**Background**

Cleaning contractors in shopping centres, hospitals and airports can't find staff for night and early-morning floor care. They want an autonomous scrubber-dryer. It drives itself over hard indoor floors among people, wets and scrubs the floor, and takes the dirty water up again. It goes back to a docking station for power, water and draining. The station will be built to suit the robot and charges a 24 V system.

**Goals**

- Scrub a path at least 400 mm wide, and reach within 50 mm of a wall on at least one side.
- Carry 38 L of clean water and recover at least 32 L before emptying.
- Run 4.5 hours on a charge in quiet mode, at a mean draw of 375 W.
- Travel at 1.2 m/s, and climb and descend ramps of 8%.
- Stop short of people, obstacles and stairs.
- Let staff take off the brushes and the floor-drying tool without tools, and push the robot when its battery is flat.

**Constraints**

- Volume: 300 a year.
- Size in use: through doorways 850 mm clear, at most 900 mm long, and at most 1,200 mm tall so that staff see over it.
- Dry mass: at most 170 kg, for van tail lifts.
- Environment: water, detergent and grit every day.
- Standards: IEC 60335-2-72 and IEC 63327.
- Factory cost: at most €9,000, tooling spread over three years.
- The maker builds professional cleaning machines. It has machining, sheet-metal, welding, coating and assembly shops. Its regular suppliers cover castings, forgings, extrusions, plastics moulding and forming of all common kinds, printed parts, rubber, springs, wire and tube work, electronics and standard components.

**Design reasoning**

**What the water and the ramp ask for**

The robot weighs 154 kg dry and 192 kg with its water. If someone refills it without emptying the recovery tank, it carries 74 L and weighs 228 kg. I size the drive for that. An 8% ramp takes 228 × 9.81 × 0.08 = 179 N, and rolling at 2% takes 45 N, so 224 N in all.

Quiet running takes 375 W × 4.5 h = 1,688 Wh. Lead-acid at about 35 Wh/kg would weigh 48 kg and bring the robot to 181 kg, over the limit. A lithium iron phosphate battery of 25.6 V and 70 Ah holds 1,792 Wh. That is only 6% to spare, so ageing would soon take the run below 4.5 h. To keep 4.5 h at 80% of its capacity, it must hold 1,688 / 0.8 = 2,110 Wh, or 83 Ah. I therefore take eight cells of 90 Ah, which hold 2,304 Wh. In a row they fill about 294 × 130 × 200 mm of a case of 300 × 170 × 220 mm; the electronics above leave no room for a taller one. The battery weighs 21 kg and stands low in the nose, ahead of the drive axle.

**Two small brushes in a short robot**

A single disc for a 400 mm path needs at least 400 mm of length, or about 412 mm with its skirt. Two 228 mm discs fit in a deck about 300 mm long. The single disc would stretch the robot from 817 to about 930 mm, so it loses.

The discs stand 230 mm apart on a line skewed by 15°. Across the path that is 230 × cos 15° = 222 mm, so the tracks overlap by 6 mm and the path is 450 mm. The deck sits 52.5 mm to the right. Its path ends 278 mm from the centre line, against 310 mm for the flank sensor, the widest point there.

Four equal arms of 125 mm keep the deck level while it drops 45 mm, plus 12 mm for brush wear. The actuator hangs from a seat that it pushes up against two springs. Each gives about 2.7 N/mm, squeezed by 12 to 24 mm, so together they add 65 to 130 N to the deck's weight. That puts an estimated 20 to 26 kg on the brushes. At a friction of 0.4 and a mean radius of 88 mm, each brush then needs up to 4.5 N m. Its motor is rated at 5.2.

Magnets hold the discs up, and tapered pins drive them. Lifted 10 mm beyond its travelling height, the deck strips both discs off on four fixed pins.

**A squeegee wider than the body**

The squeegee is 740 mm wide, so that it catches the water in turns. Along a wall it has to give way. It swings 20° each way about an upright pin, and a roller on each tip pushes it aside. About 19° brings the tip in line with the flank.

It rides on its own casters and rolls by 2.5°. A slot in the lift linkage lets it follow the start of a ramp. I estimate 9 kg hanging 240 mm behind the lift pivot, or 21 N m. At a 62 mm lever that is 342 N, from an actuator rated at 500 N.

**Motors inside the wheels**

A geared motor with its brake is about 200 mm long. Between each rail and the squeegee's hangers there are about 121 mm. So the motors go into the wheels, without gears.

| | Needed | Available |
|---|---|---|
| Push on the 8% ramp, 228 kg | 224 N | 2 × 12 N m / 0.08 m = 300 N rated, 575 N peak |
| Holding on the ramp | 179 N | 2 × 20 N m / 0.08 m = 500 N from the brakes |
| Wheel speed at 1.2 m/s | 143 rpm | 167 rpm, or 1.4 m/s |

The remaining 76 N of rated push is for the drag of brushes and squeegee.

Each axle is clamped in an 8 mm steel rail. If the front caster carried nothing, each wheel would take 1,120 N; I double that for bumps. At 61 mm from the rail it gives 137 N m. At the weakest height about 158 mm of rail width is left between the holes, so the mean stress is about 80 MPa, in S235 steel that yields at 235 MPa. Side forces in turns, peaks beside the holes and fatigue at the welds have yet to be worked out.

In hard braking the front caster briefly takes an estimated 1,240 N, or 126 kg. That would overload a caster for 100 kg by a quarter, so this one is rated at 150 kg.

**Stopping before the stairs**

Lidar, depth cameras and sonars slow the robot near what they see. The lidar stands on the nose and looks over the lid; its top is at 1,075 mm. A mast up to the 1,200 mm limit would gain only 125 mm of height, so cameras in the nose cover the near floor instead.

Two laser sensors look down at the floor 690 mm ahead of the caster. From 1.4 m/s with both tanks full, the brakes would need 0.70 m down the ramp before any delay. The wheel drive is therefore set to at most 1.2 m/s on every floor, so that no ramp has to be foreseen. From that speed the brakes need 0.28 m on the level and 0.40 m down the ramp with 192 kg, and 0.51 m down the ramp with 228 kg. With some 0.04 s of brake delay that becomes about 0.32, 0.44 and 0.56 m. The last leaves 0.13 m, or 0.11 s, for the sensors and relay, whose delay must be confirmed.

A soft edge, 15 mm deep, is the foremost part. At the creeping speed of 0.15 m/s the robot stops in about 10 mm on the level, but in 14 mm down the ramp with 228 kg. The edge's switching travel and the relay's delay come on top, so on ramps it must creep more slowly, and perhaps on the level too, where only 5 mm are left for them; that speed isn't set yet. A steel bar behind it takes harder knocks. Stop button, edge and drop sensors each have two channels to a safety relay, which removes drive torque and closes the brakes.

**One moulding as tank and rear cover**

Two separate tanks would need a rear cover around them. Instead the clean tank is the rear body, and the recovery tank nests in it. Both are rotomoulded HDPE, which suits hollow shapes at 300 a year. The recovery tank has four ribs, 30 mm deep, against the suction. Clean water runs to the brushes by gravity through a pulsed valve.

At 0.1 bar, the suction pulls the tank up against its lid seal with 0.01 N/mm² × 44,500 mm² = 445 N. Two brackets and a tongue on the hinge plate hold it down.

**Processes that 300 a year can pay for**

The cost limit decides the covers. Injection tools for parts up to 760 mm high would burden only 900 robots in three years. The large covers are therefore vacuum formed from ABS and routed, which asks for shapes that leave a plug without undercuts. The side panels curve one way only, so they are cut from ABS sheet and bent. Only smaller pieces, such as the bezels and the silencer, are injection moulded.

The chassis is laser-cut S235 with tabs and slots that locate most pieces for welding, then powder coated. The squeegee's metalwork is stainless, as it runs in dirty water. Hubs are turned aluminium. Motors, actuators, caster, fan, valves, battery and sensors are bought.

**Leads and hoses**

The wheel motors' leads leave through the hollow axles. The leads of the brush motors and the squeegee actuator hang in loops below the chassis plate, and three cables cross the lid hinge in a loop along its axis. Charging contacts sit on the right of the tail; drain and filling coupling sit on the left, so that nothing drips on the contacts.

**Building it and getting back in**

The chassis comes first, then squeegee mount, deck arms, wheels, deck, tower, battery, electronics and tanks. The frame then serves as the jig: fixing blocks are fitted to it and the covers are bonded to them in place, which takes up the scatter of formed parts.

For service, the sensor head comes off by two screws and keeps its calibration on two dowels. The front shell then comes off for battery and boards. Two knobs free the squeegee. A hand lever under the lid releases both brakes and keeps drive torque off while it stands.

**Check against the brief**

| Target | Verdict |
|---|---|
| Path 400 mm | Met: 450 mm |
| 50 mm from a wall | To be tested: 33 mm with the flank touching, so steering may use 17 mm; right side only |
| 38 L clean, 32 L recovered | To be tested by filling: overflow set at 39 L, full switch at 36 L |
| 4.5 h at 375 W | To be tested: 6.1 h by the nominal capacity of a new battery, 4.9 h at 80% of it |
| 1.2 m/s | Met by the drive: 1.2 m/s is its set limit, and the motors reach 1.4 m/s; whether the tyres can brake from it is open until their grip is measured |
| 8% ramp | Push and holding met by calculation; scrubbing uphill to be tested |
| Stopping for people, obstacles, stairs | Not met in reverse, as no drop sensor or soft edge guards the tail; forward to be tested, above all grip on wet floors with empty tanks |
| Tool-free brushes and squeegee | Met: four pins strip the brushes off; two knobs and a push-on hose cuff free the squeegee |
| Pushing with a flat battery | To be tested with deck and squeegee down, where their self-locking actuators may leave them; the brushes alone can drag with 26 × 9.81 × 0.4 = 102 N |
| 850 mm doorway | Met: 740 mm |
| Length 900 mm | Met: 817 mm, or 871 mm with the squeegee fully swung |
| Height 1,200 mm | Met: 1,075 mm |
| Dry mass 170 kg | Met as drawn: 154 kg; the rear edge and sensors must fit in the other 16 kg |
| Docking | To be tested with the station |
| Water, detergent and grit | To be tested |
| Both standards | To be tested |
| €9,000 at 300 a year | Not costed, which must be done before release; formed covers, rotomoulded tanks and bought drives serve it |

Weak spots remain:

- At full power, 880 W, a new battery lasts 2.6 h.
- Braking with 500 N asks for a tyre friction of about 0.5 with both tanks full, as the caster then carries 1,240 of 2,240 N, and of about 0.8 at 192 kg, which leaves only 640 N on the drive wheels. With empty tanks the robot grips worse still, as the water rests on those wheels. Wet floors may give less, so the grip measured there with empty tanks must set the scrubbing speed.
- In reverse no drop sensor guards a stair edge, and no soft edge a person. Two sensors at the tail, on the same safety relay, must see past the squeegee; their reach sets the reversing speed. A soft edge on that relay must become the rearmost part. Behind the fully swung squeegee, at 871 mm, an edge 15 mm deep makes 886 mm of the 900 mm allowed. Its carrier has to be worked out so that drain, filling coupling and contacts stay open to the dock. The relay's terminal strip is full, so it also needs more inputs.
- The 75 mm caster climbs sills poorly. At 10 mm it needs a push of about 0.9 times its load. The buyer has yet to say which sills it must cross; high ones would need a larger caster.
- Changing the front squeegee blade takes a hex key.

The model below doesn't have the rear sensors and soft edge yet. The robot can't be released without them, nor before the grip on wet floors has set the scrubbing speed.

design.py (build123d, millimetres) builds the pieces and their assembly, and ends with product, the parts list, where each made piece names the folder of its shop programs. Its other words: bodies: what moves as one, the first standing still; joins: how the copies of a body hold; joints: a tree, each at 0 in the pose drawn; flexible: thin and springy; stops: copies that meet at the end of a range; loops: pins that close a linkage; followers: pushed along until they touch; rolls: how it runs on the floor; springs: their two ends; cables: drawn only; order: each copy with the way it comes from, and how far; show: about six seconds of the product at work; along: threaded on before the wire is fixed; carries: the load of its use; yearly: how many are made in a year; spec: the ratings, loads, sizes and flows of such a product; drives: what moves each axis; tools: tool points with their payload. Part 1 of 6:

FILE: design.py
"""Autonomous scrubber-dryer. +x is the rear, -y the robot's left side, z up."""
import math
from contextlib import contextmanager
from functools import cache

from build123d import *


# ---- Body. A plan is its widest point, then the radii of the arcs toward the nose and toward the tail.
WIDEST = (28, 304)
NOSE_TURNS, TAIL_TURNS = (8, 21, 53, 8), (38, 36, 16)
SIDE_R = 1295
PLAN = (WIDEST, (SIDE_R, 430, 170), (400, 185))
PLAN_HIGH = (WIDEST, PLAN[1], (352, 180))
OVAL = ((32, 222), (600, 400, 150), (300, 190))
HALF_WIDTH, NOSE_X = 307.5, -395
SKIN, SEAM, EDGE_R = 4, 2, 12
WALL, DRAFT = 3, 1  # of the injection mouldings
SHOULDER_PLAY = 0.3  # rollers, forks and the swing hub are that much shorter than the shoulders of their screws
FLOOR_Z, SHOULDER_Z, TOP_Z = 220, 925, 985
BAND_TOP, SHELL_FOOT, BAND_SPLIT = FLOOR_Z - 2, FLOOR_Z + 1, -66
BUMPER_EDGE = [(-420, 50), (-250, 50), (BAND_SPLIT, 78)]
BAND_EDGE = [(BAND_SPLIT, 78), (20, 96), (205, 108), (290, 138), (345, 138)]  # behind the wheel it clears the lifted squeegee
BAND_PULL, BAND_GAP = 26, 103  # the bands leave the tail open for the squeegee
FENDER_R, FENDER_SLOPE = 84, 35
SIDE_SEAM = [(65, FLOOR_Z), (65, 510), (0, 597), (0, SHOULDER_Z)]
PANEL_SEAM = [(-77, FLOOR_Z), (-77, 756), (0, 802)]
LID_FRONT, LID_CORNER, LID_REAR, LID_INSET = -230, 243, 310, 7
SIDE_SENSOR, SIDE_SENSOR_D = (-40, 846), 30
SONARS, NOSE_SONAR_Z, SONAR_D = [(-22, 194), (218, 176)], 156, 16
GRILLE_Z, GRILLE = 475, (112, 52)
LOW_WINDOW_Z, LOW_WINDOW, LOW_BACK = 316, (120, 52), -359
# Two drop sensors in the low recess look down and outward at the floor, 690 ahead of the caster and as wide as the body.
DROP_AT, DROP_PITCH, DROP_SPLAY, DROP_L = (-372, 26, 323), 26, 25, 18
BAND_CAMERA_Z, BAND_WINDOW, BAND_SUNK, BEZEL_T = 118, (112, 36), 2, 2
HEAD_WINDOW_Z, HEAD_WINDOW = 871, (110, 106)  # with the mast's hole, one slot that the pedestal slides down
MAST_HOLE_X, MAST_HOLE = -340.5, (131, HEAD_WINDOW[0])
CAMERA, CAMERA_PITCH, EYE_D = (90, 25, 25), 45, 26
CAMERA_SOCKET, CAMERA_PLUG = 9, 20  # each camera's USB-C socket lies in its left end, that far from its back, with room for a straight plug that long
PLUG_HOLE, PLUG_WINDOW = 15, (148, 32)  # passes a USB-C plug, 12.4 x 6.5; the head camera's plug passes the front shell behind the pedestal
PEDESTAL_HALF, CHIN_Z, CHIN_HALF, PEDESTAL_PROUD = 84, 728, 68, 5
PLINTH, PLINTH_HALF, PLINTH_SLOPES = (-54, 70), 64, (30, 22, 35)  # its top, from the lidar's axis; slopes of front, sides and rear
HEAD_CAMERA_Z, EYE_Z = 838, 896
LIDAR_AT, LIDAR_TILT, LIDAR_D, LIDAR_H, LIDAR_PITCH = (-333, 0, 984), 12, 100, 82, (64, 88)
STRIP, STRIP_AT, STRIP_TILT = (78, 9), (3, -23), 13  # along the plinth and below its top

# ---- Lid
SCREEN_X, SCREEN, SCREEN_SCREWS = 150, (148, 228), (80, 150)
BEACON_AT, STOP_AT, BUTTONS_AT, BUTTON_HOLE = (-12, 0), (83, 148), [(143, 142), (183, 138)], 22.3  # IEC 60947 22 mm panel holes
GRIP_X, GRIP, GRIP_BAR, GRIP_STUD_Y = -130, (84, 172), (42, 170, 4), 79.5
LINER_Z, LINER_T, LINER_INSET = 937, 5, 28
LID_SEAL_T, LID_SEAL_W = 25, 15  # soft foam, which takes up the scatter of both rotomouldings
BUFFER_AT = (-190, 150)  # the shut lid lies on two buffers, which are set to squeeze its seal by 8
POSTS, POST_D = [(x, s * y) for x, y in ((-190, 108), (-20, 180), (245, 60)) for s in (1, -1)], 20
LID_AXIS, LID_OPEN, HINGE_Y, HINGE_PITCH, LEAF_X = (328, 0, 933), 85, 28, 24, (289, 345)

# ---- Tanks
BODY_WALL, BODY_TOP, BODY_LEAN, BODY_R = 6, 920, 27, 8
FLANK = [(140, 300), (275, 300), (275, 745), (170, 745), (140, 712)]
FLANK_TURN, FLANK_DEPTH = 24, 19
POCKET_Z, POCKET_INSET, POCKET_Y = 390, 50, (-252, 184)  # the wide rim on the right carries the filler
TUNNEL_Y, TUNNEL = 84, 44
GROOVE_X, GROOVE_W = 298, 56
INLET_Z, INLET_D, NOTCH_W = 862, 38, 52
TANK_WALL, TANK_FRONT, TANK_TOP, TANK_R, TANK_GAP = 7, 5, 920, 15, 5
BEAD_Z, BEAD_W, BEAD_FLANK, BEAD_DEPTH = (465, 555, 645, 735), 25, 20, 30  # they run from side to side, and brace the front wall against the vacuum
MOUTH_X, MOUTH = 125, (160, 220)
DRAIN_X, DRAIN_D, VACUUM_PORT = 36, 26, (0, 870)
# Two brackets under the recovery tank and the hinge plate's tongue over it hold it against braking (120 N) and the vacuum's lift (445 N)
TANK_BRACKET, TANK_BRACKET_Y, TANK_BOLT = (45, 30, 4), (145, -175), 30  # leg, width and thickness; its holes, from its corner
TANK_TONGUE, TONGUE_BOLT, TANK_SLOT = (227, 54), (241, 40), (10.6, 6.6, 3.2)  # the slots leave 2 each way for the scatter of the mouldings, and their sides bear on the brass inserts
BODY_FEET = [(x, s * y) for x, y in ((120, 160), (270, 150)) for s in (1, -1)]
RIM_BOLT, FILLER_AT, FILLER_D = (301, 60), (58, 242), 84
OVERFLOW_AT, OVERFLOW_D, OVERFLOW_X = (255, 875), 20, -17  # what the dock fills beyond 39 L runs out under the chassis
BODY_DRAINS, DRAIN_BOSS_L = [(205, 140), (205, -38), (205, -140)], 10  # one for each trough of the floor
PANEL_STOP_Z, PANEL_STOP_H = 135, 94  # buffers on the tower are set to back the seam between shell and side panel
PANEL_BOLT_Y, PANEL_BOLT_Z, STUD_GRIP, STUD_D = 279, (290, 700), 8, 8
PANEL_CLEAT_T = STUD_GRIP - SHOULDER_PLAY
TAP_AT, CLIP_AT, LEVEL_AT, PORT_D = (228, 250), (54, 770), (20, 262), 16
FILL_AT = (45, 660)  # on the left, so that nothing drips on the charging contacts
FULL_AT = (-80, 815)  # 36 L
FITTING_PITCH, BOSS_D, BOSS_L, BOSS_FLANGE = 1.5, 24, 32, 3  # tap, level sensors and coupling screw into welded bosses, on O-rings
# Each brass insert comes moulded into a blind HDPE boss, which is spin welded flush into a countersunk hole
INSERT_D, INSERT_L, INSERT_WALL, INSERT_CONE = {6: 10, 8: 12}, 18, 3, 4

# ---- Handle
HANDLE, HANDLE_WALL, HANDLE_Z = (20, 35), 1.5, BODY_TOP - 17.5
HANDLE_X, HANDLE_STRAIGHT, HANDLE_BENDS = 395, 105, [(0, 90, 56.5), (40, 700, 11)]  # straight, radius, turn
FAIRING_LENGTH, FAIRING_BOLT = 130, 24
HINGE_PLATE_X, HINGE_PLATE_HALF, HINGE_PLATE_T, COVER_SCREW = 282, 76, 4, (373, 74)
COVER_X, COVER_REAR, COVER_HALF, COVER_H = 340, 384, 86, 30  # the rear camera's plug and its lead's bend lie inside the cover

# ---- Chassis and tower
PLATE_T, PLATE_INSET, T = 8, 6, 5  # T: brackets, arms and lugs
PLATE_Z = FLOOR_Z - PLATE_T
RAIL_Y, RAIL_TABS, TAB = 188, (-240, -115, 20, 180), 30
CASTER_X, CASTER_H, CASTER_WHEEL, CASTER_TRAIL, CASTER_BOLTS, CASTER_HALF = -305, 100, (75, 28), 24, (56, 76), 78
TOWER_X, TOWER_Y, TOWER_TOP, TOWER_T, TOWER_FLANGE = (-204, -10), 200, 900, 4, 40
TOWER_MID = (FLOOR_Z + TOWER_TOP) / 2
TOWER_BOLTS, TOP_BOLTS = ([(x, s * 174) for x in xs for s in (1, -1)] for xs in ((-164, -28), (-142, -50)))
SHELF_T, SHELF_X, SHELF_BOLTS = 3, (-182, -12), (-160, -34)
SHELF_Z, TOP_DECK_Z = TOWER_MID + 18, TOWER_TOP + SHELF_T
TRAY_T, TRAY_Z, TRAY_BOLT_Y, TRAY_BOLT_Z = 6, (485, 890), 178, (60, 300)
BATTERY_X, BATTERY, STRAP_T, STRAP_W, STRAP_BOLT = -258, (170, 300, 220), 2, 40, 172
BATTERY_PLAY, STRAP_GAP, PAD_T = 1, 3.5, 5  # a foam pad fills the gap under the strap
CLEAT, CLEAT_BOLT, CLEAT_R, CLEAT_HOLE = (50, 24, 12), 38, 380, 7.5  # the hole leaves 0.75 each way round its screw, to set the seams
SHELL_FOOT_X, SHELL_LUG_X, BUMPER_CLEAT_X, BAND_CLEAT_X, BAND_CLEAT_Y = -220, -110, (-110, -280), (-45, 205), 118
MAST_X, MAST_W, MAST_T = -283, 104, 4
MAST_BOLTS, MAST_DOWELS, DOWEL = [(-212, 30), (-212, -30)], [(-258, 40), (-258, -40)], (6, 10)  # the screws lie under the lid; the dowels keep the sensors' calibration
CABLE_WAYS, CABLE_WAY_D = [(30, 135), (30, -135), (-170, 226), (-170, -226), (-362, -85), (-5, 110), (-5, 15), (OVERFLOW_X, OVERFLOW_AT[0])], 26
BUMPER_BAR, BUMPER_BAR_END, BUMPER_BAR_GAP = 20, -270, 0.5  # a steel bar that deep backs the safety edge round the nose, and takes a collision
STAY_X, STAY_TOP, STAY_HEEL = (-382, -330), 70, 12  # where its stays meet the bumper; their depth at the chassis plate, and behind the bar
ANTI_TIP = (191, 55)  # a roller on each rail, 22 clear of the floor: the tyres stay down over a sill of 20, and the rollers catch the robot if it rears by 13 degrees
TRAY_WAY, TRAY_WAY_D, RAIL_WAY, RAIL_WAY_D = (24, 795), 38, (20, 160), 16
CLINCH_D = 8.7  # the hole for a self-clinching nut M6

# ---- Drive wheel
AXLE_X, WHEEL_R, TYRE_Z, HUB_R, DISC_R, DISC_STEP_R, DISC_Z = 91, 80, (34, 88), 69, 63, 50, 90
BRAKE_Z, BRAKE_H, BRAKE_R, BRAKE_BOLT_R, BRAKE_DISC_R = 17, 24, 60, 48, 26
INNER_BEARING, INNER_BEARING_Z, OUTER_BEARING, OUTER_BEARING_Z = (20, 42, 12), 27, (15, 32, 9), 77  # 6004 and 6002
SEAL, COVER_Z, HUB_BOLT_R, ROTOR_R, STACK_Z, STATOR_BORE = (25, 35, 5), 21, 64.5, 60, (44, 75), 18
AXLE_END, AXLE_BORE, AXLE_SLOT, AXLE_KEY = -38, 8.5, (43, 58), (61, 75)
AXLE_SEAT, AXLE_FLATS, AXLE_COLLAR = (24, PLATE_T - 0.5), 20.2, (32, 4)  # a plain seat with two flats lies in the rail, under a collar
AXLE_THREAD = 20  # M20 x 1.5, tightened to 120 N m
BRAKE_TURN, RELEASE_R, RELEASE_ROOM = 30, 91, 18  # the brake's lever slants up over the anti-tip roller; its cable's radius, and its room to the rail for a stroke of 12 and the lining's wear

# ---- Brush deck, drawn raised; its heights are those on the floor
DECK_X, DECK_Y, DECK_SKEW, DECK_LIFT, BRUSH_WEAR, DECK_Z, DECK_R = -115, 52.5, 15, 45, 12, 58, 117
BRUSH_Y, BRUSH_D, BRUSH_H, MAGNET_R, MAGNET = 115, 228, 38, 26, (15, 4)
SPIGOT, DRIVE_PIN, DRIVE_HOLE = (35, 25, 12), (8, 4, 7), 10  # cones: at the root, at the tip, long. The spigot centres the brush before the pins meet it
EJECT, EJECTOR, EJECTOR_AT, EJECTOR_HOLE = 10, 120, (80, 145), 24  # lifted that much further, the deck strips its brushes off on four fixed pins; radius and angle from a brush's axis
NOZZLE_R, GUTTER = 50, (42, 58)  # each nozzle feeds a gutter in its brush, which drains inside the bristles
NOZZLE_ANGLES, MANIFOLD_AT, BARB = ((180, 225), (270, 180)), (-93, -67), (24, 12)  # where a nozzle stands and where its barb points; a barb's reach and height
MOTOR_W, MOTOR_H, MOTOR_BOLTS, MOTOR_PILOT, MOTOR_SHAFT = 76, 64, 60, 40, 15
RIM_Z, RIM_T, SKIRT_Z, SKIRT_T, SKIRT_GRIP = 36, 2, 6, 3, 0.02  # the band draws the skirt tight on the rim
EAR_X, ARM, ARM_W, ARM_Z, BUSH, END_PLAY = -90, 125, 24, (84, 120), (10, 12, 7), 0.5  # the play on each side of a bush
PIVOT_GAP, PIVOT_GRIP = 1 + END_PLAY, BUSH[2] + 2 * END_PLAY
ARM_Y = RAIL_Y - PIVOT_GAP - T
EAR_Y = ARM_Y - PIVOT_GAP - T
LUG_H, LUG_W, LUG_Y, PIN_D = 26, 28, 10.3, 8
ACTUATOR = 202  # eye to eye, 2 short of its inner end switch
DECK_ACTUATOR = ACTUATOR + EJECT
HOME_X, HOME_D, HOME_PITCH, HOME_L = -55, 12, 1, 30  # an inductive switch in the left rail sees the upper arm from the travelling height up: every lift ends on it, 3 short of the ejector pins
SEAT_Z = DECK_Z + T + DECK_LIFT + 2 * LUG_H + DECK_ACTUATOR
# The actuator pushes its seat up against two springs, which add 65 to 130 N to the deck's weight: 20 to 26 kg on the brushes.
SPRING_Y, DECK_SPRING, SEAT_TRAVEL = 46, (22, 2, 33, 45), 12  # outside, wire, fitted, free
GUIDE_D, GUIDE_FLANGE = 13, 2
BRIDGE_Z, BRIDGE_W = SEAT_Z + T + GUIDE_FLANGE + DECK_SPRING[2], 90
BRIDGE_BOLT_Z = BRIDGE_Z - 28

# ---- Squeegee
SQUEEGEE_HALF, PORT_X, PORT, CARRIER_Z, CUFF = 370, 325, (38, 3, 42), 52, 30
FRONT_R, FRONT_X, REAR_R, REAR_X = 1000, PORT_X - 20, 675, PORT_X + 20  # the faces of the ribs that the blades lie on; the blades meet at their tips
RIB_T, RIB_Z, RIB_HALF, FRONT_BLADE_T, REAR_BLADE_T, BLADE_STRAP_T, BLADE_SCREW_Z = 5, 22, 310, 3, 4, 1.5, 37
BLADE_SCREW_Y = (-290, -145, 0, 145, 290)
ROLLER_AT, ROLLER_GRIP = (245, 337), 16
ROLLER = (66, ROLLER_GRIP - SHOULDER_PLAY)
TRAILER_AT, TRAILER_Z, TRAILER_WHEEL, TRAILER_TRAIL = (366, 205), 71, (50, 18), 16
TRAILER_ARM_Z = TRAILER_Z + 8  # the nut under the arm lets the tool down by 3, which lays the blades over by 30 degrees; they are drawn upright
KNOB_AT = (PORT_X - 2, 70)
YOKE_AXIS, YOKE_Z, YOKE_HALF, YOKE_TURN = (60, 124), 97, 60, 11
SWING_X, SWING, SWING_BUSH, SWING_GRIP, SWING_BOLT_R, STOP_R, STOP_D = 106, 20, (16, 18, 12), 35, 24, 42, 18
POST_Y, POST_SPAN, CENTRING_SPRING = 45, 90, (14, 1.8, 82, 65)
SWING_ARM_Z = CARRIER_Z + PLATE_T
SWING_ARM_TOP = SWING_ARM_Z + PLATE_T
SPRING_Z = (YOKE_Z + SWING_ARM_TOP) / 2
FLOAT, FLOAT_UP = 6, 14  # the lift pin's play in its slot: the casters fall by 31, of which a ramp of 8 % asks for 24, and rise until the anti-tip rollers bear
LIFT_ACTUATOR = ACTUATOR + FLOAT_UP - FLOAT  # it is homed on its inner end switch, within the slot
ROLL, ROLL_X, ROLL_Z = 2.5, (174, 251), SWING_ARM_Z - LUG_H  # the tool rolls with the floor; the outer faces of the two brackets
TONGUE_HALF, FORK_Y, FORK_X = 30, (34, 64), (ROLL_X[0] - 5, ROLL_X[1] + 7)  # the holder's tongue lies in the swing arm's fork

# ---- Vacuum and water
FAN_X, FAN_R, FAN_MOUNT_R, FAN_MOUNT_H, DUCT_D = -98, 65, 75, 15, 38
FAN_Z = SHELF_Z + FAN_MOUNT_H
SILENCER_AT, SILENCER, SILENCER_EARS = (-62, -134), (84, 68, 130), [(-51, 0), (20, -43), (20, 43)]
GASKET_T, SPOUT_HOLE = 3, 41.5  # a rubber mat floors the silencer, and a grommet grips the fan's spout: no damp air gets into the bay
SILENCER_Z = SHELF_Z + 0.8 * GASKET_T
PIPE_AT, PIPE_WALL, PIPE_FOOT = (-48, SILENCER_AT[1]), 1.5, PLATE_Z - 7  # it leads the damp exhaust out under the chassis
BOTTLE_AT, SWITCH_AT, RELEASE_AT = (-70, 120), (-175, -110), (-100, -110)
RELEASE_LEVER, RELEASE_PIVOT, RELEASE_TURN = (100, 12), 16, 90  # the hand lever's length and thickness; 15 N on its grip free both brakes, and while it stands the lid can't shut
VALVE_X, PUMP_AT, DOCK_BOLTS = -55, (-97, 470), (300, 326)
DRAIN_Z, DRAIN_HOSE_D, DRAIN_TOP = FLOOR_Z + 26, 32, 850  # the hose ends above the full level
DRAIN_BORE, DUCT_BORE = 24.5, 36  # the hoses are stretched over their spigots, and clamped
DOCK_FOOT_T = 9

# ---- Electrics on the tray: (y, z), (width, height, depth)
UNITS = {"Computer": ([(-80, 832)], (160, 100, 56)), "Converter": ([(85, 852)], (110, 60, 32)), "Inertial unit": ([(85, 796)], (60, 30, 16)),
         "Safety relay": ([(85, 744)], (120, 46, 60)), "Wheel drive": ([(85, 664)], (156, 90, 32)), "Brush drive": ([(45, 578), (125, 578)], (76, 55, 24)),
         "Contactor": ([(-120, 525)], (84, 50, 55)), "Main fuse": ([(-35, 525)], (70, 26, 25)), "Speaker": ([(85, 516)], (110, 50, 40))}
BOARDS = {"Controller board": (-85, 722), "Fuse board": (-85, 612)}
SAFETY_TERMINALS = ("Supply", "Contactor", "Left brake", "Right brake", "Left drop", "Right drop", "Edge", "Release", "Torque off", "Lid", "Beacon", "CAN in", "CAN out")
BOARD, BOARD_T, STANDOFF_H = (150, 96), 1.6, 8
BOARD_HOLES = [(x, s * y) for x, y in ((-70, 43), (0, 22), (70, 43)) for s in (1, -1)]
SOCKET_ROWS = {  # the sockets of a board's lower and upper row, and their pitch
    "Controller board": ((("Full level", "Deck lift", "Clean level", "Squeegee lift", "Fan", "Supply", "Water valve", "Pump", "Drain valve", "Battery"), 13),
                         (("CAN", "Right sensor", "Right strip", "Right front sonar", "Right rear sonar", "Nose sonar", "Left rear sonar", "Left front sonar", "Left strip", "Left sensor", "Deck home"), 12)),
    "Fuse board": ((("Minus", "Motor bus", "Feed", "Battery"), 36), (("Fan", "Right brush", "Left brush", "Controller", "Logic", "Converter", "Relay"), 18))}
SOCKETS = {board: {name: ((k - (len(names) - 1) / 2) * pitch, y) for y, (names, pitch) in zip((-38, 38), rows) for k, name in enumerate(names)} for board, rows in SOCKET_ROWS.items()}
SOCKET_PEGS = (6.2, 3.2)  # of a Molex Mega-Fit socket, from its middle

# ---------------------------------------------------------------- Sketching aids
X, Y, Z = Vector(1, 0, 0), Vector(0, 1, 0), Vector(0, 0, 1)
UP = (Align.CENTER, Align.CENTER, Align.MIN)
SIDES = (1, -1)
CLEAR, SNUG = {3: 3.4, 4: 4.5, 5: 5.5, 6: 6.6, 8: 9}, {8: 8.2, 12: 12.2}  # holes for screws, and for the threads of shoulder screws
PLAY, LEAST_SLOT = 0.2, 5.8  # a tab's play in its slot; the narrowest slot in the chassis plate


def sin(a):
    return math.sin(math.radians(a))


def cos(a):
    return math.cos(math.radians(a))


def tan(a):
    return math.tan(math.radians(a))


def on(origin, z=Z, x=None):
    """A place: its origin, the way its z points, and the way its x points."""
    z = Vector(z)
    return Plane(origin=origin, z_dir=z, x_dir=x or (X if abs(z.normalized().X) < 1e-6 else Z.cross(z) if abs(z.Z) < 1e-6 else Y)).location


def pair(x, y):
    return [(x, s * y) for s in SIDES]


def grid(a, b, x=0, y=0):
    return [(x + i * a / 2, y + j * b / 2) for i in SIDES for j in SIDES]


def ring(r, count, start=0):
    return [(r * cos(start + 360 * k / count), r * sin(start + 360 * k / count)) for k in range(count)]


def moved(spots, x, y):
    return [(x + u, y + v) for u, v in spots]


def rounded(points):
    """A face through corners (x, y) or (x, y, radius)."""
    corners, spans = [Vector(p[0], p[1]) for p in points], []
    for k, (p, c) in enumerate(zip(points, corners)):
        a, b = (corners[k - 1] - c).normalized(), (corners[(k + 1) % len(corners)] - c).normalized()
        r, half = p[2] if len(p) > 2 else 0, a.get_angle(b) / 2
        spans.append((c + a * r / tan(half), c + (a + b).normalized() * (r / sin(half) - r), c + b * r / tan(half)) if r else (c,))
    edges = []
    for span, after in zip(spans, spans[1:] + spans[:1]):
        if len(span) == 3:
            edges.append(Edge.make_three_point_arc(*span))
        if (after[0] - span[-1]).length > 1e-6:
            edges.append(Edge.make_line(span[-1], after[0]))
    return upward(Face(Wire(edges)))


def upward(face):
    return face if face.normal_at().Z > 0 else -face


def both_sides(half):
    """The corners of an outline that is symmetric about the x axis."""
    return half + [(p[0], -p[1], *p[2:]) for p in half[::-1] if p[1]]


def oblong(w, h, r=0, x=0, y=0):
    return rounded([(x + i * w / 2, y + j * h / 2, r) for i, j in ((1, 1), (-1, 1), (-1, -1), (1, -1))])


def folded(points, t, r):
    """The section of a sheet t thick, bent to the inside radius r; points run along its right-hand face."""
    pts = [Vector(*p) for p in points]
    ways = [(b - a).normalized() for a, b in zip(pts, pts[1:])]
    right, left = [], []
    for p, a, b in zip(pts, ways[:1] + ways, ways + ways[-1:]):
        turn, normal = a.cross(b).Z, Z.cross(a + b) / (1 + a.dot(b))
        q = p + normal * t
        right.append((p.X, p.Y, 0 if abs(turn) < 1e-9 else r + t * (turn > 0)))
        left.append((q.X, q.Y, 0 if abs(turn) < 1e-9 else r + t * (turn < 0)))
    return rounded(right + left[::-1])


def turned(profile, mode=Mode.ADD):
    """Revolves (radius, z) corners about z."""
    revolve(Plane.XZ * rounded(profile), Axis.Z, mode=mode)


def pad(face, z0, z1, plane=Plane.XY, mode=Mode.ADD):
    """Extrudes a sketch on that plane from z0 to z1."""
    extrude(plane.offset(z0) * face, z1 - z0, dir=plane.z_dir, mode=mode)


def tapered(face, z0, z1, plane=Plane.XY, mode=Mode.ADD, draft=DRAFT):
    """Extrudes a sketch from z0, narrowing toward z1."""
    prism = Solid.extrude(face, Z * (z1 - z0))
    walls = [f for f in prism.faces() if abs(f.normal_at().Z) < 0.5]
    add(plane.offset(z0) * prism.draft(walls, Plane.XY, math.copysign(draft, z1 - z0)), mode=mode)


def round_face(d, x=0, y=0):
    return Face(Wire.make_circle(d / 2, Plane((x, y, 0))))


def pocket(face, z0, z1, plane=Plane.XY):
    pad(face, z0, z1, plane, Mode.SUBTRACT)


def pegs(points, d, z0, z1, plane=Plane.XY, mode=Mode.ADD):
    add([Solid.make_cylinder(d / 2, z1 - z0, Plane(plane.from_local_coords((*p, z0)), plane.x_dir, plane.z_dir)) for p in points], mode=mode)


def holes(points, d, z0, z1, plane=Plane.XY):
    pegs(points, d, z0, z1, plane, Mode.SUBTRACT)


def bore(at, along, d, depth):
    holes([(0, 0)], d, -3, depth, Plane(origin=at, z_dir=along))


def block(x, y, z, r=0, mode=Mode.ADD):
    """A block between two values of x, y and z, its upright edges rounded."""
    pad(oblong(x[1] - x[0], y[1] - y[0], r, sum(x) / 2, sum(y) / 2), *z, mode=mode)


def sharp_edges(part):
    faces = {}
    for face in part.faces():
        for edge in face.edges():
            faces.setdefault(edge, []).append(face)
    return [e for e, f in faces.items() if len(f) == 2 and f[0].normal_at(e @ 0.5).dot(f[1].normal_at(e @ 0.5)) < 0.995]


# ---------------------------------------------------------------- The outer form
def plan_arcs(plan, inset=0):
    """Half a plan from nose to tail, as three points of each arc."""
    halves = []
    for way, radii, turns in ((-1, plan[1], NOSE_TURNS), (1, plan[2], TAIL_TURNS)):
        (x, y), a, arcs = plan[0], 0, []
        for r, turn in zip((*radii, None), turns):
            r = r or y / cos(a)
            cx, cy, b = x - way * r * sin(a), y - r * cos(a), a + turn
            arcs.append([(cx + way * (r - inset) * sin(t), cy + (r - inset) * cos(t)) for t in (a, (a + b) / 2, b)])
            x, y, a = cx + way * r * sin(b), cy + r * cos(b), b
        halves.append(arcs)
    return [arc[::-1] for arc in halves[0][::-1]] + halves[1]


def mirrored(arcs):
    return [[(x, -y) for x, y in arc[::-1]] for arc in arcs[::-1]]


def chain(spans):
    """A face bounded by lines (two points) and arcs (three)."""
    return upward(Face(Wire([Edge.make_three_point_arc(*s) if len(s) == 3 else Edge.make_line(*s) for s in spans])))


def outline(plan, inset=0):
    nose, *side, tail = plan_arcs(plan, inset)
    return chain([[(nose[2][0], -nose[2][1]), nose[0], nose[2]], *side, [tail[0], tail[2], (tail[0][0], -tail[0][1])], *mirrored(side)])


def wall_at(x=None, y=None, side=1, inset=0):
    """The point of the plan at that x (or, on the tail, at that y), and its outward normal."""
    for arc in plan_arcs(PLAN, inset)[::-1]:
        edge = Edge.make_three_point_arc(*arc)
        c, r = edge.arc_center, edge.radius
        if x is not None and arc[0][0] <= x <= arc[2][0]:
            n = Vector(x - c.X, side * math.sqrt(r**2 - (x - c.X) ** 2)) / r
        elif y is not None and arc[2][1] - 1e-6 <= y <= arc[0][1]:
            n = Vector(math.sqrt(r**2 - (y - c.Y) ** 2), side * (y - c.Y)) / r
        else:
            continue
        return Vector(c.X, side * c.Y) + n * r, n


def rim(plan):
    """Points round a plan at even turns, with their outward normals."""
    half = []
    for arc, turn in zip(plan_arcs(plan), (*NOSE_TURNS[::-1], *TAIL_TURNS)):
        edge, count = Edge.make_three_point_arc(*arc), max(round(turn / 7), 3)
        half += [(edge @ (k / count), Z.cross(edge % (k / count))) for k in range(count)]
    half.append((edge @ 1, X))
    return [(Vector(p.X, -p.Y), Vector(n.X, -n.Y)) for p, n in half[:0:-1]] + half[:-1]


@cache
def hull_faces(wall, seam_at_nose=False):
    """Upright wall, shoulder blend, broad chamfer, crown blend and oval top, lofted that far inside the outer form."""
    low, high, rows, steps = rim(PLAN_HIGH), rim(OVAL), [], [0]
    if seam_at_nose:
        low, high = (points[len(points) // 2:] + points[:len(points) // 2] for points in (low, high))
    for (p, n), (q, _), (p2, _), (q2, _) in zip(low, high, low[1:] + low[:1], high[1:] + high[:1]):
        slope = math.degrees(math.atan2(TOP_Z - SHOULDER_Z, (p - q).dot(n)))
        shoulder = p - n * EDGE_R + Z * (SHOULDER_Z - EDGE_R * tan(45 - slope / 2))
        crown = q - n * EDGE_R * tan(slope / 2) + Z * (TOP_Z - EDGE_R)
        blend = lambda centre, a, b: [centre + (n * sin(a + (b - a) * k / 3) + Z * cos(a + (b - a) * k / 3)) * (EDGE_R - wall) for k in range(4)]
        rows.append([p - n * wall + Z * FLOOR_Z / 2, *blend(shoulder, 90, slope), *blend(crown, slope, 0)])
        steps.append(steps[-1] + (p2 - p).length + (q2 - q).length)
    wires = [Wire([Edge.make_spline(list(points), periodic=True, parameters=steps)]) for points in zip(*rows)]
    return wires[0], [Face(wires[-1]), *(f for a, b in ((0, 2), (1, 5), (4, 6), (5, 9)) for f in Shell.make_loft(wires[a:b]).faces())]


def hull(wall=0):
    foot, faces = hull_faces(wall)
    return Solid(Shell([Face(foot), *faces])).fix()


def hull_skin(seam_at_nose=False):
    (foot, outer), (inside, inner) = hull_faces(0, seam_at_nose), hull_faces(SKIN, seam_at_nose)
    return Solid(Shell([Face(foot, [inside]), *outer, *inner])).fix()


def lid_plan(gap=0):
    """The lid seen from above, grown by gap."""
    x, y = WIDEST[0], WIDEST[1] - LID_INSET
    r = ((x - LID_FRONT) ** 2 + (y - LID_CORNER) ** 2) / (2 * (y - LID_CORNER))
    side = [[(x - (r + gap) * sin(a), y - r + (r + gap) * cos(a)) for a in (30, 15, 0)], *plan_arcs(PLAN_HIGH, LID_INSET - gap)[len(NOSE_TURNS):]]
    with BuildSketch() as s:
        add(chain([*side, *mirrored(side), [(side[0][0][0], -side[0][0][1]), side[0][0]]]))
        add(oblong(LID_REAR - LID_FRONT + 2 * gap, 700, 0, (LID_REAR + LID_FRONT) / 2), mode=Mode.INTERSECT)
        fillet(s.vertices().group_by(Axis.X)[0], 6 + gap)
    return s.sketch.face()


def shifted(points, by):
    """An open line moved sideways, to its right."""
    pts = [Vector(*p) for p in points]
    ways = [(b - a).normalized() for a, b in zip(pts, pts[1:])]
    return [((q := p + (a + b).cross(Z) * by / (1 + a.dot(b))).X, q.Y) for p, a, b in zip(pts, ways[:1] + ways, ways + ways[-1:])]


def panel_notch():
    """What the front shell leaves open for a side panel, seen from the side."""
    foot, knee, top = shifted(PANEL_SEAM, -SEAM / 2)
    return rounded([(foot[0], FLOOR_Z - 10), (*knee, 8), (2 * top[0] - knee[0], 2 * top[1] - knee[1]), (100, FLOOR_Z - 10)])


SHELL_WINDOWS = [oblong(w, h, 6, 0, z) for z, (w, h) in ((LOW_WINDOW_Z, LOW_WINDOW), (GRILLE_Z, (GRILLE[0] - 16, GRILLE[1] - 16)), (HEAD_WINDOW_Z, HEAD_WINDOW), (HEAD_CAMERA_Z + 3, PLUG_WINDOW))]


def make_front_shell():
    with BuildPart() as p:
        block((-450, -SEAM / 2), (-350, 350), (SHELL_FOOT, 1100))
        pocket(lid_plan(SEAM), BODY_TOP - 8, 1100)
        pocket(oblong(*MAST_HOLE, 6, MAST_HOLE_X), BODY_TOP - 8, 1100)
        pocket(panel_notch(), -350, 350, Plane.XZ)
        for window in SHELL_WINDOWS:
            pocket(window, NOSE_X - 5, NOSE_X + 15, Plane.YZ)
        holes([SIDE_SENSOR], SIDE_SENSOR_D, -350, 350, Plane.XZ)
        add(hull_skin(), mode=Mode.INTERSECT)
    return p.part


LID_OPENINGS = [oblong(*SCREEN, 6, SCREEN_X), oblong(*GRIP, 16, GRIP_X)]
LID_HOLES = [BEACON_AT, STOP_AT, *BUTTONS_AT]


def make_lid():
    with BuildPart() as p:
        pad(lid_plan(), BODY_TOP - 8, 1100)
        for opening in LID_OPENINGS:
            pocket(opening, TOP_Z - 10, TOP_Z + 1)
        holes(LID_HOLES, BUTTON_HOLE, TOP_Z - 10, TOP_Z + 1)
        add(hull_skin(seam_at_nose=True), mode=Mode.INTERSECT)
    return p.part


def bumper_side():
    return rounded([*BUMPER_EDGE[:1], (*BUMPER_EDGE[1], 300), (BAND_SPLIT - SEAM, BUMPER_EDGE[2][1]), (BAND_SPLIT - SEAM, BAND_TOP), (BUMPER_EDGE[0][0], BAND_TOP)])


BUMPER_WINDOW = oblong(*BAND_WINDOW, 6, 0, BAND_CAMERA_Z)
SAFETY_EDGE, SAFETY_EDGE_END = (15, 14), -150  # deep and high: it leads the pedestal and the lidar by 10, and guards the body's whole width
EDGE_LEAD = (-78, BUMPER_EDGE[0][1] + PLATE_T + 3)  # over the bumper bar


def make_bumper():
    with BuildPart() as p:
        pad(outline(PLAN), 0, FLOOR_Z)
        pocket(outline(PLAN, SKIN), 0, FLOOR_Z)
        pad(bumper_side(), -350, 350, Plane.XZ, Mode.INTERSECT)
        pocket(BUMPER_WINDOW, NOSE_X - 5, NOSE_X + 15, Plane.YZ)
        holes([EDGE_LEAD], 5, NOSE_X - 5, NOSE_X + 15, Plane.YZ)
        holes([(0, NOSE_SONAR_Z)], SONAR_D, NOSE_X - 5, NOSE_X + 15, Plane.YZ)
    return p.part


def band_frame(side=-1):
    """A rear band is drawn with its z along the way it leaves its tool, and its y up."""
    return Plane(origin=(0, 0, 0), x_dir=(-side * cos(BAND_PULL), sin(BAND_PULL), 0), z_dir=(sin(BAND_PULL), side * cos(BAND_PULL), 0))


def band_body(wall=0):
    """The body's foot with the arched fender on its left side."""
    with BuildPart() as fender:
        r = FENDER_R - wall * tan(45 - FENDER_SLOPE / 2)
        turned([(0, 0), (r + 90 * tan(FENDER_SLOPE), 0), (r, 90, 6.5 - wall), (0, 90)])
    with BuildPart() as p:
        pad(outline(PLAN, wall), -80, FLOOR_Z + 80)
        add(on((AXLE_X, 90 + wall - HALF_WIDTH, WHEEL_R), -Y, -Z) * fender.part)
    return band_frame().to_local_coords(p.part.solid())


def band_outline():
    u = lambda point: point.dot(band_frame().x_dir)
    edge = [(u(wall_at(x + SEAM / 2, side=-1)[0]), z, 80) for x, z in BAND_EDGE[:-1]]
    end = u(wall_at(y=BAND_GAP, side=-1)[0])
    return rounded([edge[0][:2], *edge[1:], (end, BAND_EDGE[-1][1]), (end, BAND_TOP), (edge[0][0], BAND_TOP)])


def sonar_places(side):
    return [(wall_at(x, side=side)[0] + Z * z, wall_at(x, side=side)[1]) for x, z in SONARS]


@cache
def make_left_band():
    with BuildPart() as p:
        add(band_body())
        add(band_body(SKIN), mode=Mode.SUBTRACT)
        pad(band_outline(), 150, 400, mode=Mode.INTERSECT)
        for at, n in sonar_places(-1):
            bore(band_frame().to_local_coords(at), band_frame().to_local_coords(-n), SONAR_D, 7)
    return p.part


def make_right_band():
    with BuildPart() as p:
        add(mirror(make_left_band(), Plane.YZ, mode=Mode.PRIVATE))
    return p.part


@cache
def make_left_panel():
    front, rear = shifted(PANEL_SEAM, SEAM / 2), shifted(SIDE_SEAM, -SEAM / 2)
    with BuildPart() as p:
        with Locations((WIDEST[0], SIDE_R - WIDEST[1], FLOOR_Z)):
            Cylinder(SIDE_R, 700, align=UP)
            Cylinder(SIDE_R - SKIN, 700, align=UP, mode=Mode.SUBTRACT)
        top = front[2][1] - (front[2][0] - rear[2][0]) * (front[2][1] - front[1][1]) / (front[2][0] - front[1][0])
        pad(rounded([(front[0][0], SHELL_FOOT), (rear[0][0], SHELL_FOOT), (*rear[1], 22), (*rear[2], 26), (rear[2][0], top), (*front[1], 6)]), 250, 350, Plane.XZ, Mode.INTERSECT)
    return p.part


def make_right_panel():
    with BuildPart() as p:
        add(mirror(make_left_panel(), Plane.XZ, mode=Mode.PRIVATE))
    return p.part


# ---------------------------------------------------------------- Body with the clean-water tank, and the recovery tank
def lean(z):
    """How far the tail has come forward at that height."""
    return BODY_LEAN * (z - FLOOR_Z) / (BODY_TOP - FLOOR_Z)


def pocket_plan(grow=0, front=-60):
    side = plan_arcs(PLAN_HIGH, POCKET_INSET - grow)[len(NOSE_TURNS):]
    (x, y), tail, (left, right) = side[0][0], side[-1], POCKET_Y
    side = [[(front, y), (x, y)], *side[:-1]]
    with BuildSketch() as s:
        add(chain([*side, [tail[0], tail[2], (tail[0][0], -tail[0][1])], *mirrored(side), [(front, -y), (front, y)]]))
        add(oblong(1000, right - left + 2 * grow, 0, 0, (left + right) / 2), mode=Mode.INTERSECT)
        fillet([s.vertices().group_by(Axis.Y)[k].sort_by(Axis.X)[-1] for k in (0, -1)], 60 + grow)
    return s.sketch.face()


def body_front(back=0):
    """All that lies behind the body's stepped front face, seen from the side."""
    foot, knee, hip, top = shifted(SIDE_SEAM, SEAM / 2 + back)
    return rounded([(foot[0], 150), (450, 150), (450, 1000), (top[0], 1000), (*hip, 24 - back), (*knee, 24 + back)])


def body_hollows(grow):
    """The pocket for the recovery tank and the notch for its inlet."""
    with BuildPart() as well:
        pad(pocket_plan(grow), POCKET_Z - grow, 1000)
        fillet([e for e in well.edges().group_by(Axis.Z)[0] if e.center().X > -59], TANK_R - 2 + grow)
    with BuildPart() as notch:
        pad(oblong(NOTCH_W + 2 * grow, 200 + 2 * grow, NOTCH_W / 2 + grow - 4, 0, INLET_Z - NOTCH_W / 2 + 100), 200, 400, Plane.YZ)
    return well.part, notch.part


def flank_recess(side, grow):
    """A shallow dish with walls at 45 degrees; its floor runs out toward the tail."""
    centre = Vector(WIDEST[0], side * (WIDEST[1] - PLAN[2][0]), FLOOR_Z)
    n = Vector(sin(FLANK_TURN), side * cos(FLANK_TURN), sin(FLANK_TURN) * lean(FLOOR_Z + 1)).normalized()
    floor = Plane(origin=centre + n * (PLAN[2][0] - FLANK_DEPTH - grow), z_dir=n, x_dir=(cos(FLANK_TURN), -side * sin(FLANK_TURN), 0))
    start = centre.X + (PLAN[2][0] - FLANK_DEPTH) * sin(FLANK_TURN)
    flat = rounded([((x - start + 10) / cos(FLANK_TURN), -side * (z - FLOOR_Z), 22) for x, z in FLANK])
    with BuildPart() as p:
        extrude(floor * offset(flat, grow * tan(22.5), mode=Mode.PRIVATE) if grow else floor * flat, 30 + grow, taper=-45)
        fillet(p.edges().sort_by(Axis(floor.origin, n))[:2 * len(FLANK)], 10 + grow)
    return p.part


@cache
def body_form(wall=0):
    with BuildPart() as p:
        rise = Vector(-BODY_LEAN, 0, BODY_TOP - FLOOR_Z)
        flank, corner, tail = plan_arcs(PLAN, wall)[len(NOSE_TURNS):]
        flank = [(2 * flank[0][0] - flank[1][0], flank[1][1]), flank[0], flank[2]]
        foot = chain([flank, corner, [tail[0], tail[2], (tail[0][0], -tail[0][1])], *mirrored([flank, corner]), [(flank[0][0], -flank[0][1]), flank[0]]])
        extrude(Pos(0, 0, FLOOR_Z) * foot, rise.length, dir=rise.normalized())
        block((-50, 450), (-350, 350), (FLOOR_Z + wall, BODY_TOP - wall), mode=Mode.INTERSECT)
        pad(body_front(wall), -350, 350, Plane.XZ, Mode.INTERSECT)
        for hollow in body_hollows(wall):
            add(hollow, mode=Mode.SUBTRACT)
        for s in SIDES:  # ways for the drain hose and the charging leads
            pocket(oblong(TUNNEL + 2 * wall, 2 * (TUNNEL + wall), 16 + wall, s * TUNNEL_Y, FLOOR_Z), 0, 450, Plane.YZ)
        pocket(oblong(200 + 2 * wall, GROOVE_W + 2 * wall, 20 + wall, 100), -50, 750, Plane(origin=(GROOVE_X, 0, FLOOR_Z), x_dir=(cos(6), 0, -sin(6)), z_dir=(sin(6), 0, cos(6))))
        fillet(sharp_edges(p.part), BODY_R - wall)
        for s in SIDES:
            add(flank_recess(s, wall), mode=Mode.SUBTRACT)
    return p.part


def body_wall(z, side, x=None, y=None):
    """A point on the leaning wall of the body, and the way into it."""
    at, n = wall_at(None if x is None else x + lean(z), y, side)
    return at + Vector(-lean(z), 0, z), -(n + Z * n.X * lean(FLOOR_Z + 1)).normalized()


def body_front_x(z):
    return SIDE_SEAM[0 if z < SIDE_SEAM[1][1] else -1][0] + SEAM / 2


BRACKET_CORNERS = [Vector(body_front_x(POCKET_Z), y, POCKET_Z) for y in TANK_BRACKET_Y]


def handle_path():
    """The handle's centre line on the right side: its spans, and the way it points at its end."""
    at, way, spans = Vector(HANDLE_X, HANDLE_STRAIGHT, HANDLE_Z), Y, []
    for straight, r, turn in HANDLE_BENDS:
        if straight:
            spans.append([at, at := at + way * straight])
        centre = at + Z.cross(way) * r
        spans.append([centre + (at - centre).rotate(Axis.Z, turn * f) for f in (0, 0.5, 1)])
        at, way = spans[-1][2], way.rotate(Axis.Z, turn)
    return spans, way


def fairing_bolt(side):
    place = fairing_place(side)
    return body_wall(HANDLE_Z, side, x=round(place.from_local_coords((FAIRING_BOLT, 0)).X - 4))[0], place.y_dir


def body_inserts():
    """Thread, place and direction of each insert in the body."""
    return [*((8, Vector(*p, FLOOR_Z), Z) for p in BODY_FEET), *((8, Vector(RIM_BOLT[0], s * RIM_BOLT[1], BODY_TOP), -Z) for s in SIDES), *((8, *fairing_bolt(s)) for s in SIDES),
            *((6, Vector(body_front_x(z), s * PANEL_BOLT_Y, z), X) for s in SIDES for z in PANEL_BOLT_Z), (6, *body_wall(CLIP_AT[1], -1, y=CLIP_AT[0])),
            *((6, corner - Z * TANK_BOLT, X) for corner in BRACKET_CORNERS)]


def insert_holes(inserts):
    return [(INSERT_D[m] + 2 * INSERT_WALL, at, way, INSERT_CONE) for m, at, way in inserts]


def tank_holes(places, wall):
    """Through a wall, each with its diameter, place, direction and depth of countersink."""
    add([Solid.make_cylinder(d / 2, wall + 5, Plane(at - way * 2, z_dir=way)) for d, at, way, _ in places], mode=Mode.SUBTRACT)
    add([Solid.make_cone(d / 2 + sunk + 1, d / 2 - 1, sunk + 2, Plane(at - way, z_dir=way)) for d, at, way, sunk in places if sunk], mode=Mode.SUBTRACT)


def fill_place():
    return body_wall(FILL_AT[1], -1, y=FILL_AT[0])


def body_holes():
    """Diameter, place, direction and depth of the countersink."""
    ports = [(FILLER_D, Vector(*FILLER_AT, BODY_TOP), -Z), (OVERFLOW_D, Vector(body_front_x(BODY_TOP), *OVERFLOW_AT), X), (BOSS_D, *fill_place()),
             *((BOSS_D, Vector(body_front_x(z), y, z), X) for y, z in (TAP_AT, LEVEL_AT)), *((BOSS_D, Vector(*at, FLOOR_Z), Z) for at in BODY_DRAINS)]
    return [*insert_holes(body_inserts()), *((*port, 0) for port in ports)]


def make_body():
    with BuildPart() as p:
        add(body_form())
        add(body_form(BODY_WALL), mode=Mode.SUBTRACT)
        tank_holes(body_holes(), BODY_WALL)
    return p.part


def tank_side(wall):
    """All that lies behind the tank's ribbed front wall, seen from the side."""
    bead = [(0, -BEAD_W / 2 - BEAD_FLANK), (BEAD_DEPTH, -BEAD_W / 2), (BEAD_DEPTH, BEAD_W / 2), (0, BEAD_W / 2 + BEAD_FLANK)]
    foot, *corners, top = shifted([(TANK_FRONT, 0), *((TANK_FRONT + x, z + h) for z in BEAD_Z for x, h in bead), (TANK_FRONT, 1000)], wall)
    crest, trough = TANK_R + 5 - wall, TANK_R + wall
    return rounded([foot, *((*corner, r) for corner, r in zip(corners, (crest, trough, trough, crest) * len(BEAD_Z))), top, (400, 1000), (400, 0)])


def tank_form(wall=0):
    with BuildPart() as p:
        pad(pocket_plan(-TANK_GAP - wall), POCKET_Z + wall, TANK_TOP - wall)
        pad(tank_side(wall), -350, 350, Plane.XZ, Mode.INTERSECT)
        fillet(sharp_edges(p.part), TANK_R - wall)
    return p.part


TANK_REAR = plan_arcs(PLAN_HIGH, POCKET_INSET + TANK_GAP)[-1][2][0]
TANK_HOLES = [(INLET_D, Vector(TANK_REAR, 0, INLET_Z), -X), (DUCT_D, Vector(TANK_FRONT, *VACUUM_PORT), X), (BOSS_D, Vector(TANK_FRONT, *FULL_AT), X), (DRAIN_D, Vector(DRAIN_X, -TUNNEL_Y, POCKET_Z), Z)]
TANK_INSERTS = [*((6, corner - X * TANK_BOLT, Z) for corner in BRACKET_CORNERS), *((6, Vector(*at, TANK_TOP), -Z) for at in pair(*TONGUE_BOLT))]


def mouth(grow=0):
    return oblong(MOUTH[0] + 2 * grow, MOUTH[1] + 2 * grow, 30 + grow, MOUTH_X)


BASKET_X, BASKET_HALF, BASKET_FOOT, BASKET_T = (MOUTH_X + 10, MOUTH_X + MOUTH[0] / 2 - 4), MOUTH[1] / 2 - 18, INLET_Z - 60, 2
BASKET_TOP, BASKET_REACH, BASKET_EARS = TANK_TOP - 1, MOUTH[1] / 2 + 20, {1: 28, -1: 18}  # unequal ears in pockets: it hangs only with its inlet on the elbow
BASKET_LIFT, ELBOW_REACH = 6, 12  # it lifts out of the pockets, then draws off the elbow
INLET_SLOT = oblong(INLET_D + 6, INLET_D + 6 + BASKET_LIFT, INLET_D / 2 + 2, 0, INLET_Z - BASKET_LIFT / 2)


def basket_ear(side, grow=0):
    root = BASKET_HALF - 10
    return oblong(BASKET_EARS[side] + 2 * grow, BASKET_REACH - root + 2 * grow, 4 + grow, BASKET_X[0] + 26, side * (BASKET_REACH + root) / 2)


def make_recovery_tank():
    with BuildPart() as p:
        add(tank_form())
        add(tank_form(TANK_WALL), mode=Mode.SUBTRACT)
        pocket(mouth(), TANK_TOP - 10, TANK_TOP + 1)
        for s in SIDES:
            pocket(basket_ear(s, 1), BASKET_TOP - BASKET_T, TANK_TOP + 1)
        for d, at, way in TANK_HOLES:
            bore(at, way, d, TANK_WALL + 3)
        tank_holes(insert_holes(TANK_INSERTS), TANK_WALL)
    return p.part


def make_tank_bracket():  # its corner lies on the origin
    leg, w, t = TANK_BRACKET
    with BuildPart() as p:
        pad(folded([(0, -leg), (0, 0), (-leg, 0)], t, t), -w / 2, w / 2, Plane.XZ)
        pocket(oblong(*TANK_SLOT, -TANK_BOLT), -t, 0)
        pocket(oblong(*TANK_SLOT, -TANK_BOLT), 0, t, Plane.ZY)
    return p.part


def tub(inset=0):
    with BuildPart() as p:
        tapered(oblong(BASKET_X[1] - BASKET_X[0] - 2 * inset, 2 * (BASKET_HALF - inset), 12 - inset, sum(BASKET_X) / 2), BASKET_TOP, BASKET_FOOT + inset)
        fillet(p.edges().group_by(Axis.Z)[0], 4 - inset)
    return p.part

def make_debris_basket():
    with BuildPart() as p:
        add(tub())
        for s in SIDES:
            pad(basket_ear(s), BASKET_TOP - BASKET_T, BASKET_TOP)
        add(tub(BASKET_T), mode=Mode.SUBTRACT)
        pocket(INLET_SLOT, sum(BASKET_X) / 2, BASKET_X[1] + 1, Plane.YZ)
        for y in (k * 10 + 5 for k in range(-8, 8)):
            pocket(oblong(48, 4, 1.5, sum(BASKET_X) / 2, y), BASKET_FOOT - 1, BASKET_FOOT + BASKET_T + 1)
    return p.part


EXHAUST_AT = (FAN_X + FAN_R - DUCT_D / 2 - SILENCER_AT[0], FAN_Z + 32 - SILENCER_Z)


def hood(inset=0):
    w, d, h = SILENCER
    with BuildPart() as p:
        tapered(oblong(w - 2 * inset, d - 2 * inset, 11 - inset), 0, h - inset)
        fillet(p.edges().group_by(Axis.Z)[-1], 6 - inset)
    return p.part


def make_silencer():
    with BuildPart() as p:
        add(hood())
        for (x, y), inward in zip(SILENCER_EARS, (X, Y, -Y)):
            pad(oblong(28, 14, 6, 7), 0, WALL, Plane((x, y, 0), inward, Z))
            tapered(round_face(8.6, x, y), 1, 15)
            tapered(round_face(3.5, x, y), 15, 0, mode=Mode.SUBTRACT, draft=0.6)
        add(hood(WALL), mode=Mode.SUBTRACT)
        holes([EXHAUST_AT], SPOUT_HOLE, -SILENCER[1], 0, Plane.XZ)
    return p.part


def make_silencer_gasket():
    with BuildPart() as p:
        pad(oblong(SILENCER[0] + 6, SILENCER[1] + 6, 14), 0, GASKET_T)
        pegs(SILENCER_EARS, 18, 0, GASKET_T)
        holes(SILENCER_EARS, CLEAR[4], 0, GASKET_T)
        holes([(PIPE_AT[0] - SILENCER_AT[0], 0)], DUCT_D - 1, 0, GASKET_T)
    return p.part


# ---------------------------------------------------------------- Handle and lid
def make_handle():
    spans, way = handle_path()
    flip = lambda v: Vector(v.X, -v.Y, v.Z)
    spans = [*([flip(v) for v in s[::-1]] for s in spans[::-1]), [flip(spans[0][0]), spans[0][0]], *spans]
    path = Wire([Edge.make_three_point_arc(*s) if len(s) == 3 else Edge.make_line(*s) for s in spans])
    with BuildPart() as p:
        with BuildSketch(Plane(origin=path @ 0, z_dir=path % 0, x_dir=Z.cross(path % 0))):
            RectangleRounded(*HANDLE, 3)
            RectangleRounded(HANDLE[0] - 2 * HANDLE_WALL, HANDLE[1] - 2 * HANDLE_WALL, 3 - HANDLE_WALL, mode=Mode.SUBTRACT)
        sweep(path=path)
    return p.part


def fairing_place(side):
    spans, way = handle_path()
    end = spans[-1][2]
    return Plane(origin=(end.X, side * end.Y, end.Z), x_dir=(way.X, side * way.Y, 0), z_dir=Z * side)


PLUG = (14, HANDLE[0] - 2 * HANDLE_WALL - 0.4, HANDLE[1] - 2 * HANDLE_WALL - 0.4)
PLUG_OPEN = PLUG[1] / 2 - 1.5
FAIRING_EYE = fairing_place(1).to_local_coords(fairing_bolt(1)[0])


def fairing_form(inset=0):
    """The fairing and its plug before they are trimmed to the flank; x along the tube, -y outward."""
    half, face, tip = HANDLE[1] / 2 - inset, inset - HANDLE[0] / 2, FAIRING_LENGTH - inset
    with BuildPart() as p:
        tapered(rounded(both_sides([(tip, half - 6, 4 - inset), (55, half + 0.4, 400), (inset - 0.4, half + 0.4)])), -25, -face + 1, Plane.XZ)
        pad(rounded([(-5, face), (45, face, 280 - inset), (FAIRING_LENGTH + 2, face + 22), (FAIRING_LENGTH + 2, 24), (-5, 24)]), -30, 30, mode=Mode.INTERSECT)
        if not inset:
            fillet([e for e in p.edges() if abs((e @ 0.5).Z) > 10 and (e @ 0.5).Y < 10 and 1 < (e @ 0.5).X < tip - 5 and abs((e % 0.5).X) > 0.5], 2.5)
        tapered(oblong(2 * PLUG[0] - 2 * inset - 6, PLUG[2] - 2 * inset + 0.2, 0, -3), -PLUG[1] / 2 - 6, PLUG[1] / 2 - inset, Plane.XZ)
        if not inset:
            fillet([e for e in p.edges().filter_by(Axis.X) if abs(e.center().Y + PLUG[1] / 2) < 0.01 and e.center().X < 0], 1.5)
    return p.part


def flank():
    """The body's wall, with a ramp down to the plug."""
    place, r, inward = fairing_place(1), PLAN[2][0], body_wall(HANDLE_Z, 1, x=fairing_bolt(1)[0].X)[1]
    centre = FAIRING_EYE + place.to_local_coords(place.origin + inward) * (r - 0.3)
    with BuildPart() as p:
        pegs([(centre.X, centre.Y)], 2 * r, -60, 60)
        pad(rounded([(-60, PLUG_OPEN), (1, PLUG_OPEN), (14, 16), (14, 70), (-60, 70)]), -60, 60)
    return p.part


def make_handle_fairing():
    with BuildPart() as p:
        add(fairing_form())
        add(fairing_form(WALL - 0.5), mode=Mode.SUBTRACT)
        tapered(round_face(19.6, FAIRING_EYE.X), HANDLE[0] / 2 - 1, -20, Plane.XZ)
        tapered(round_face(15.4, FAIRING_EYE.X), HANDLE[0] / 2 + 1, 10 - FAIRING_EYE.Y, Plane.XZ, Mode.SUBTRACT)
        tapered(round_face(12.5, FAIRING_EYE.X), -FAIRING_EYE.Y - 1, 0, Plane.XZ, Mode.SUBTRACT, 0.6)
        add(flank(), mode=Mode.SUBTRACT)
    return p.part


HINGE_SCREWS = [s * HINGE_Y + k * HINGE_PITCH / 2 for s in SIDES for k in SIDES]
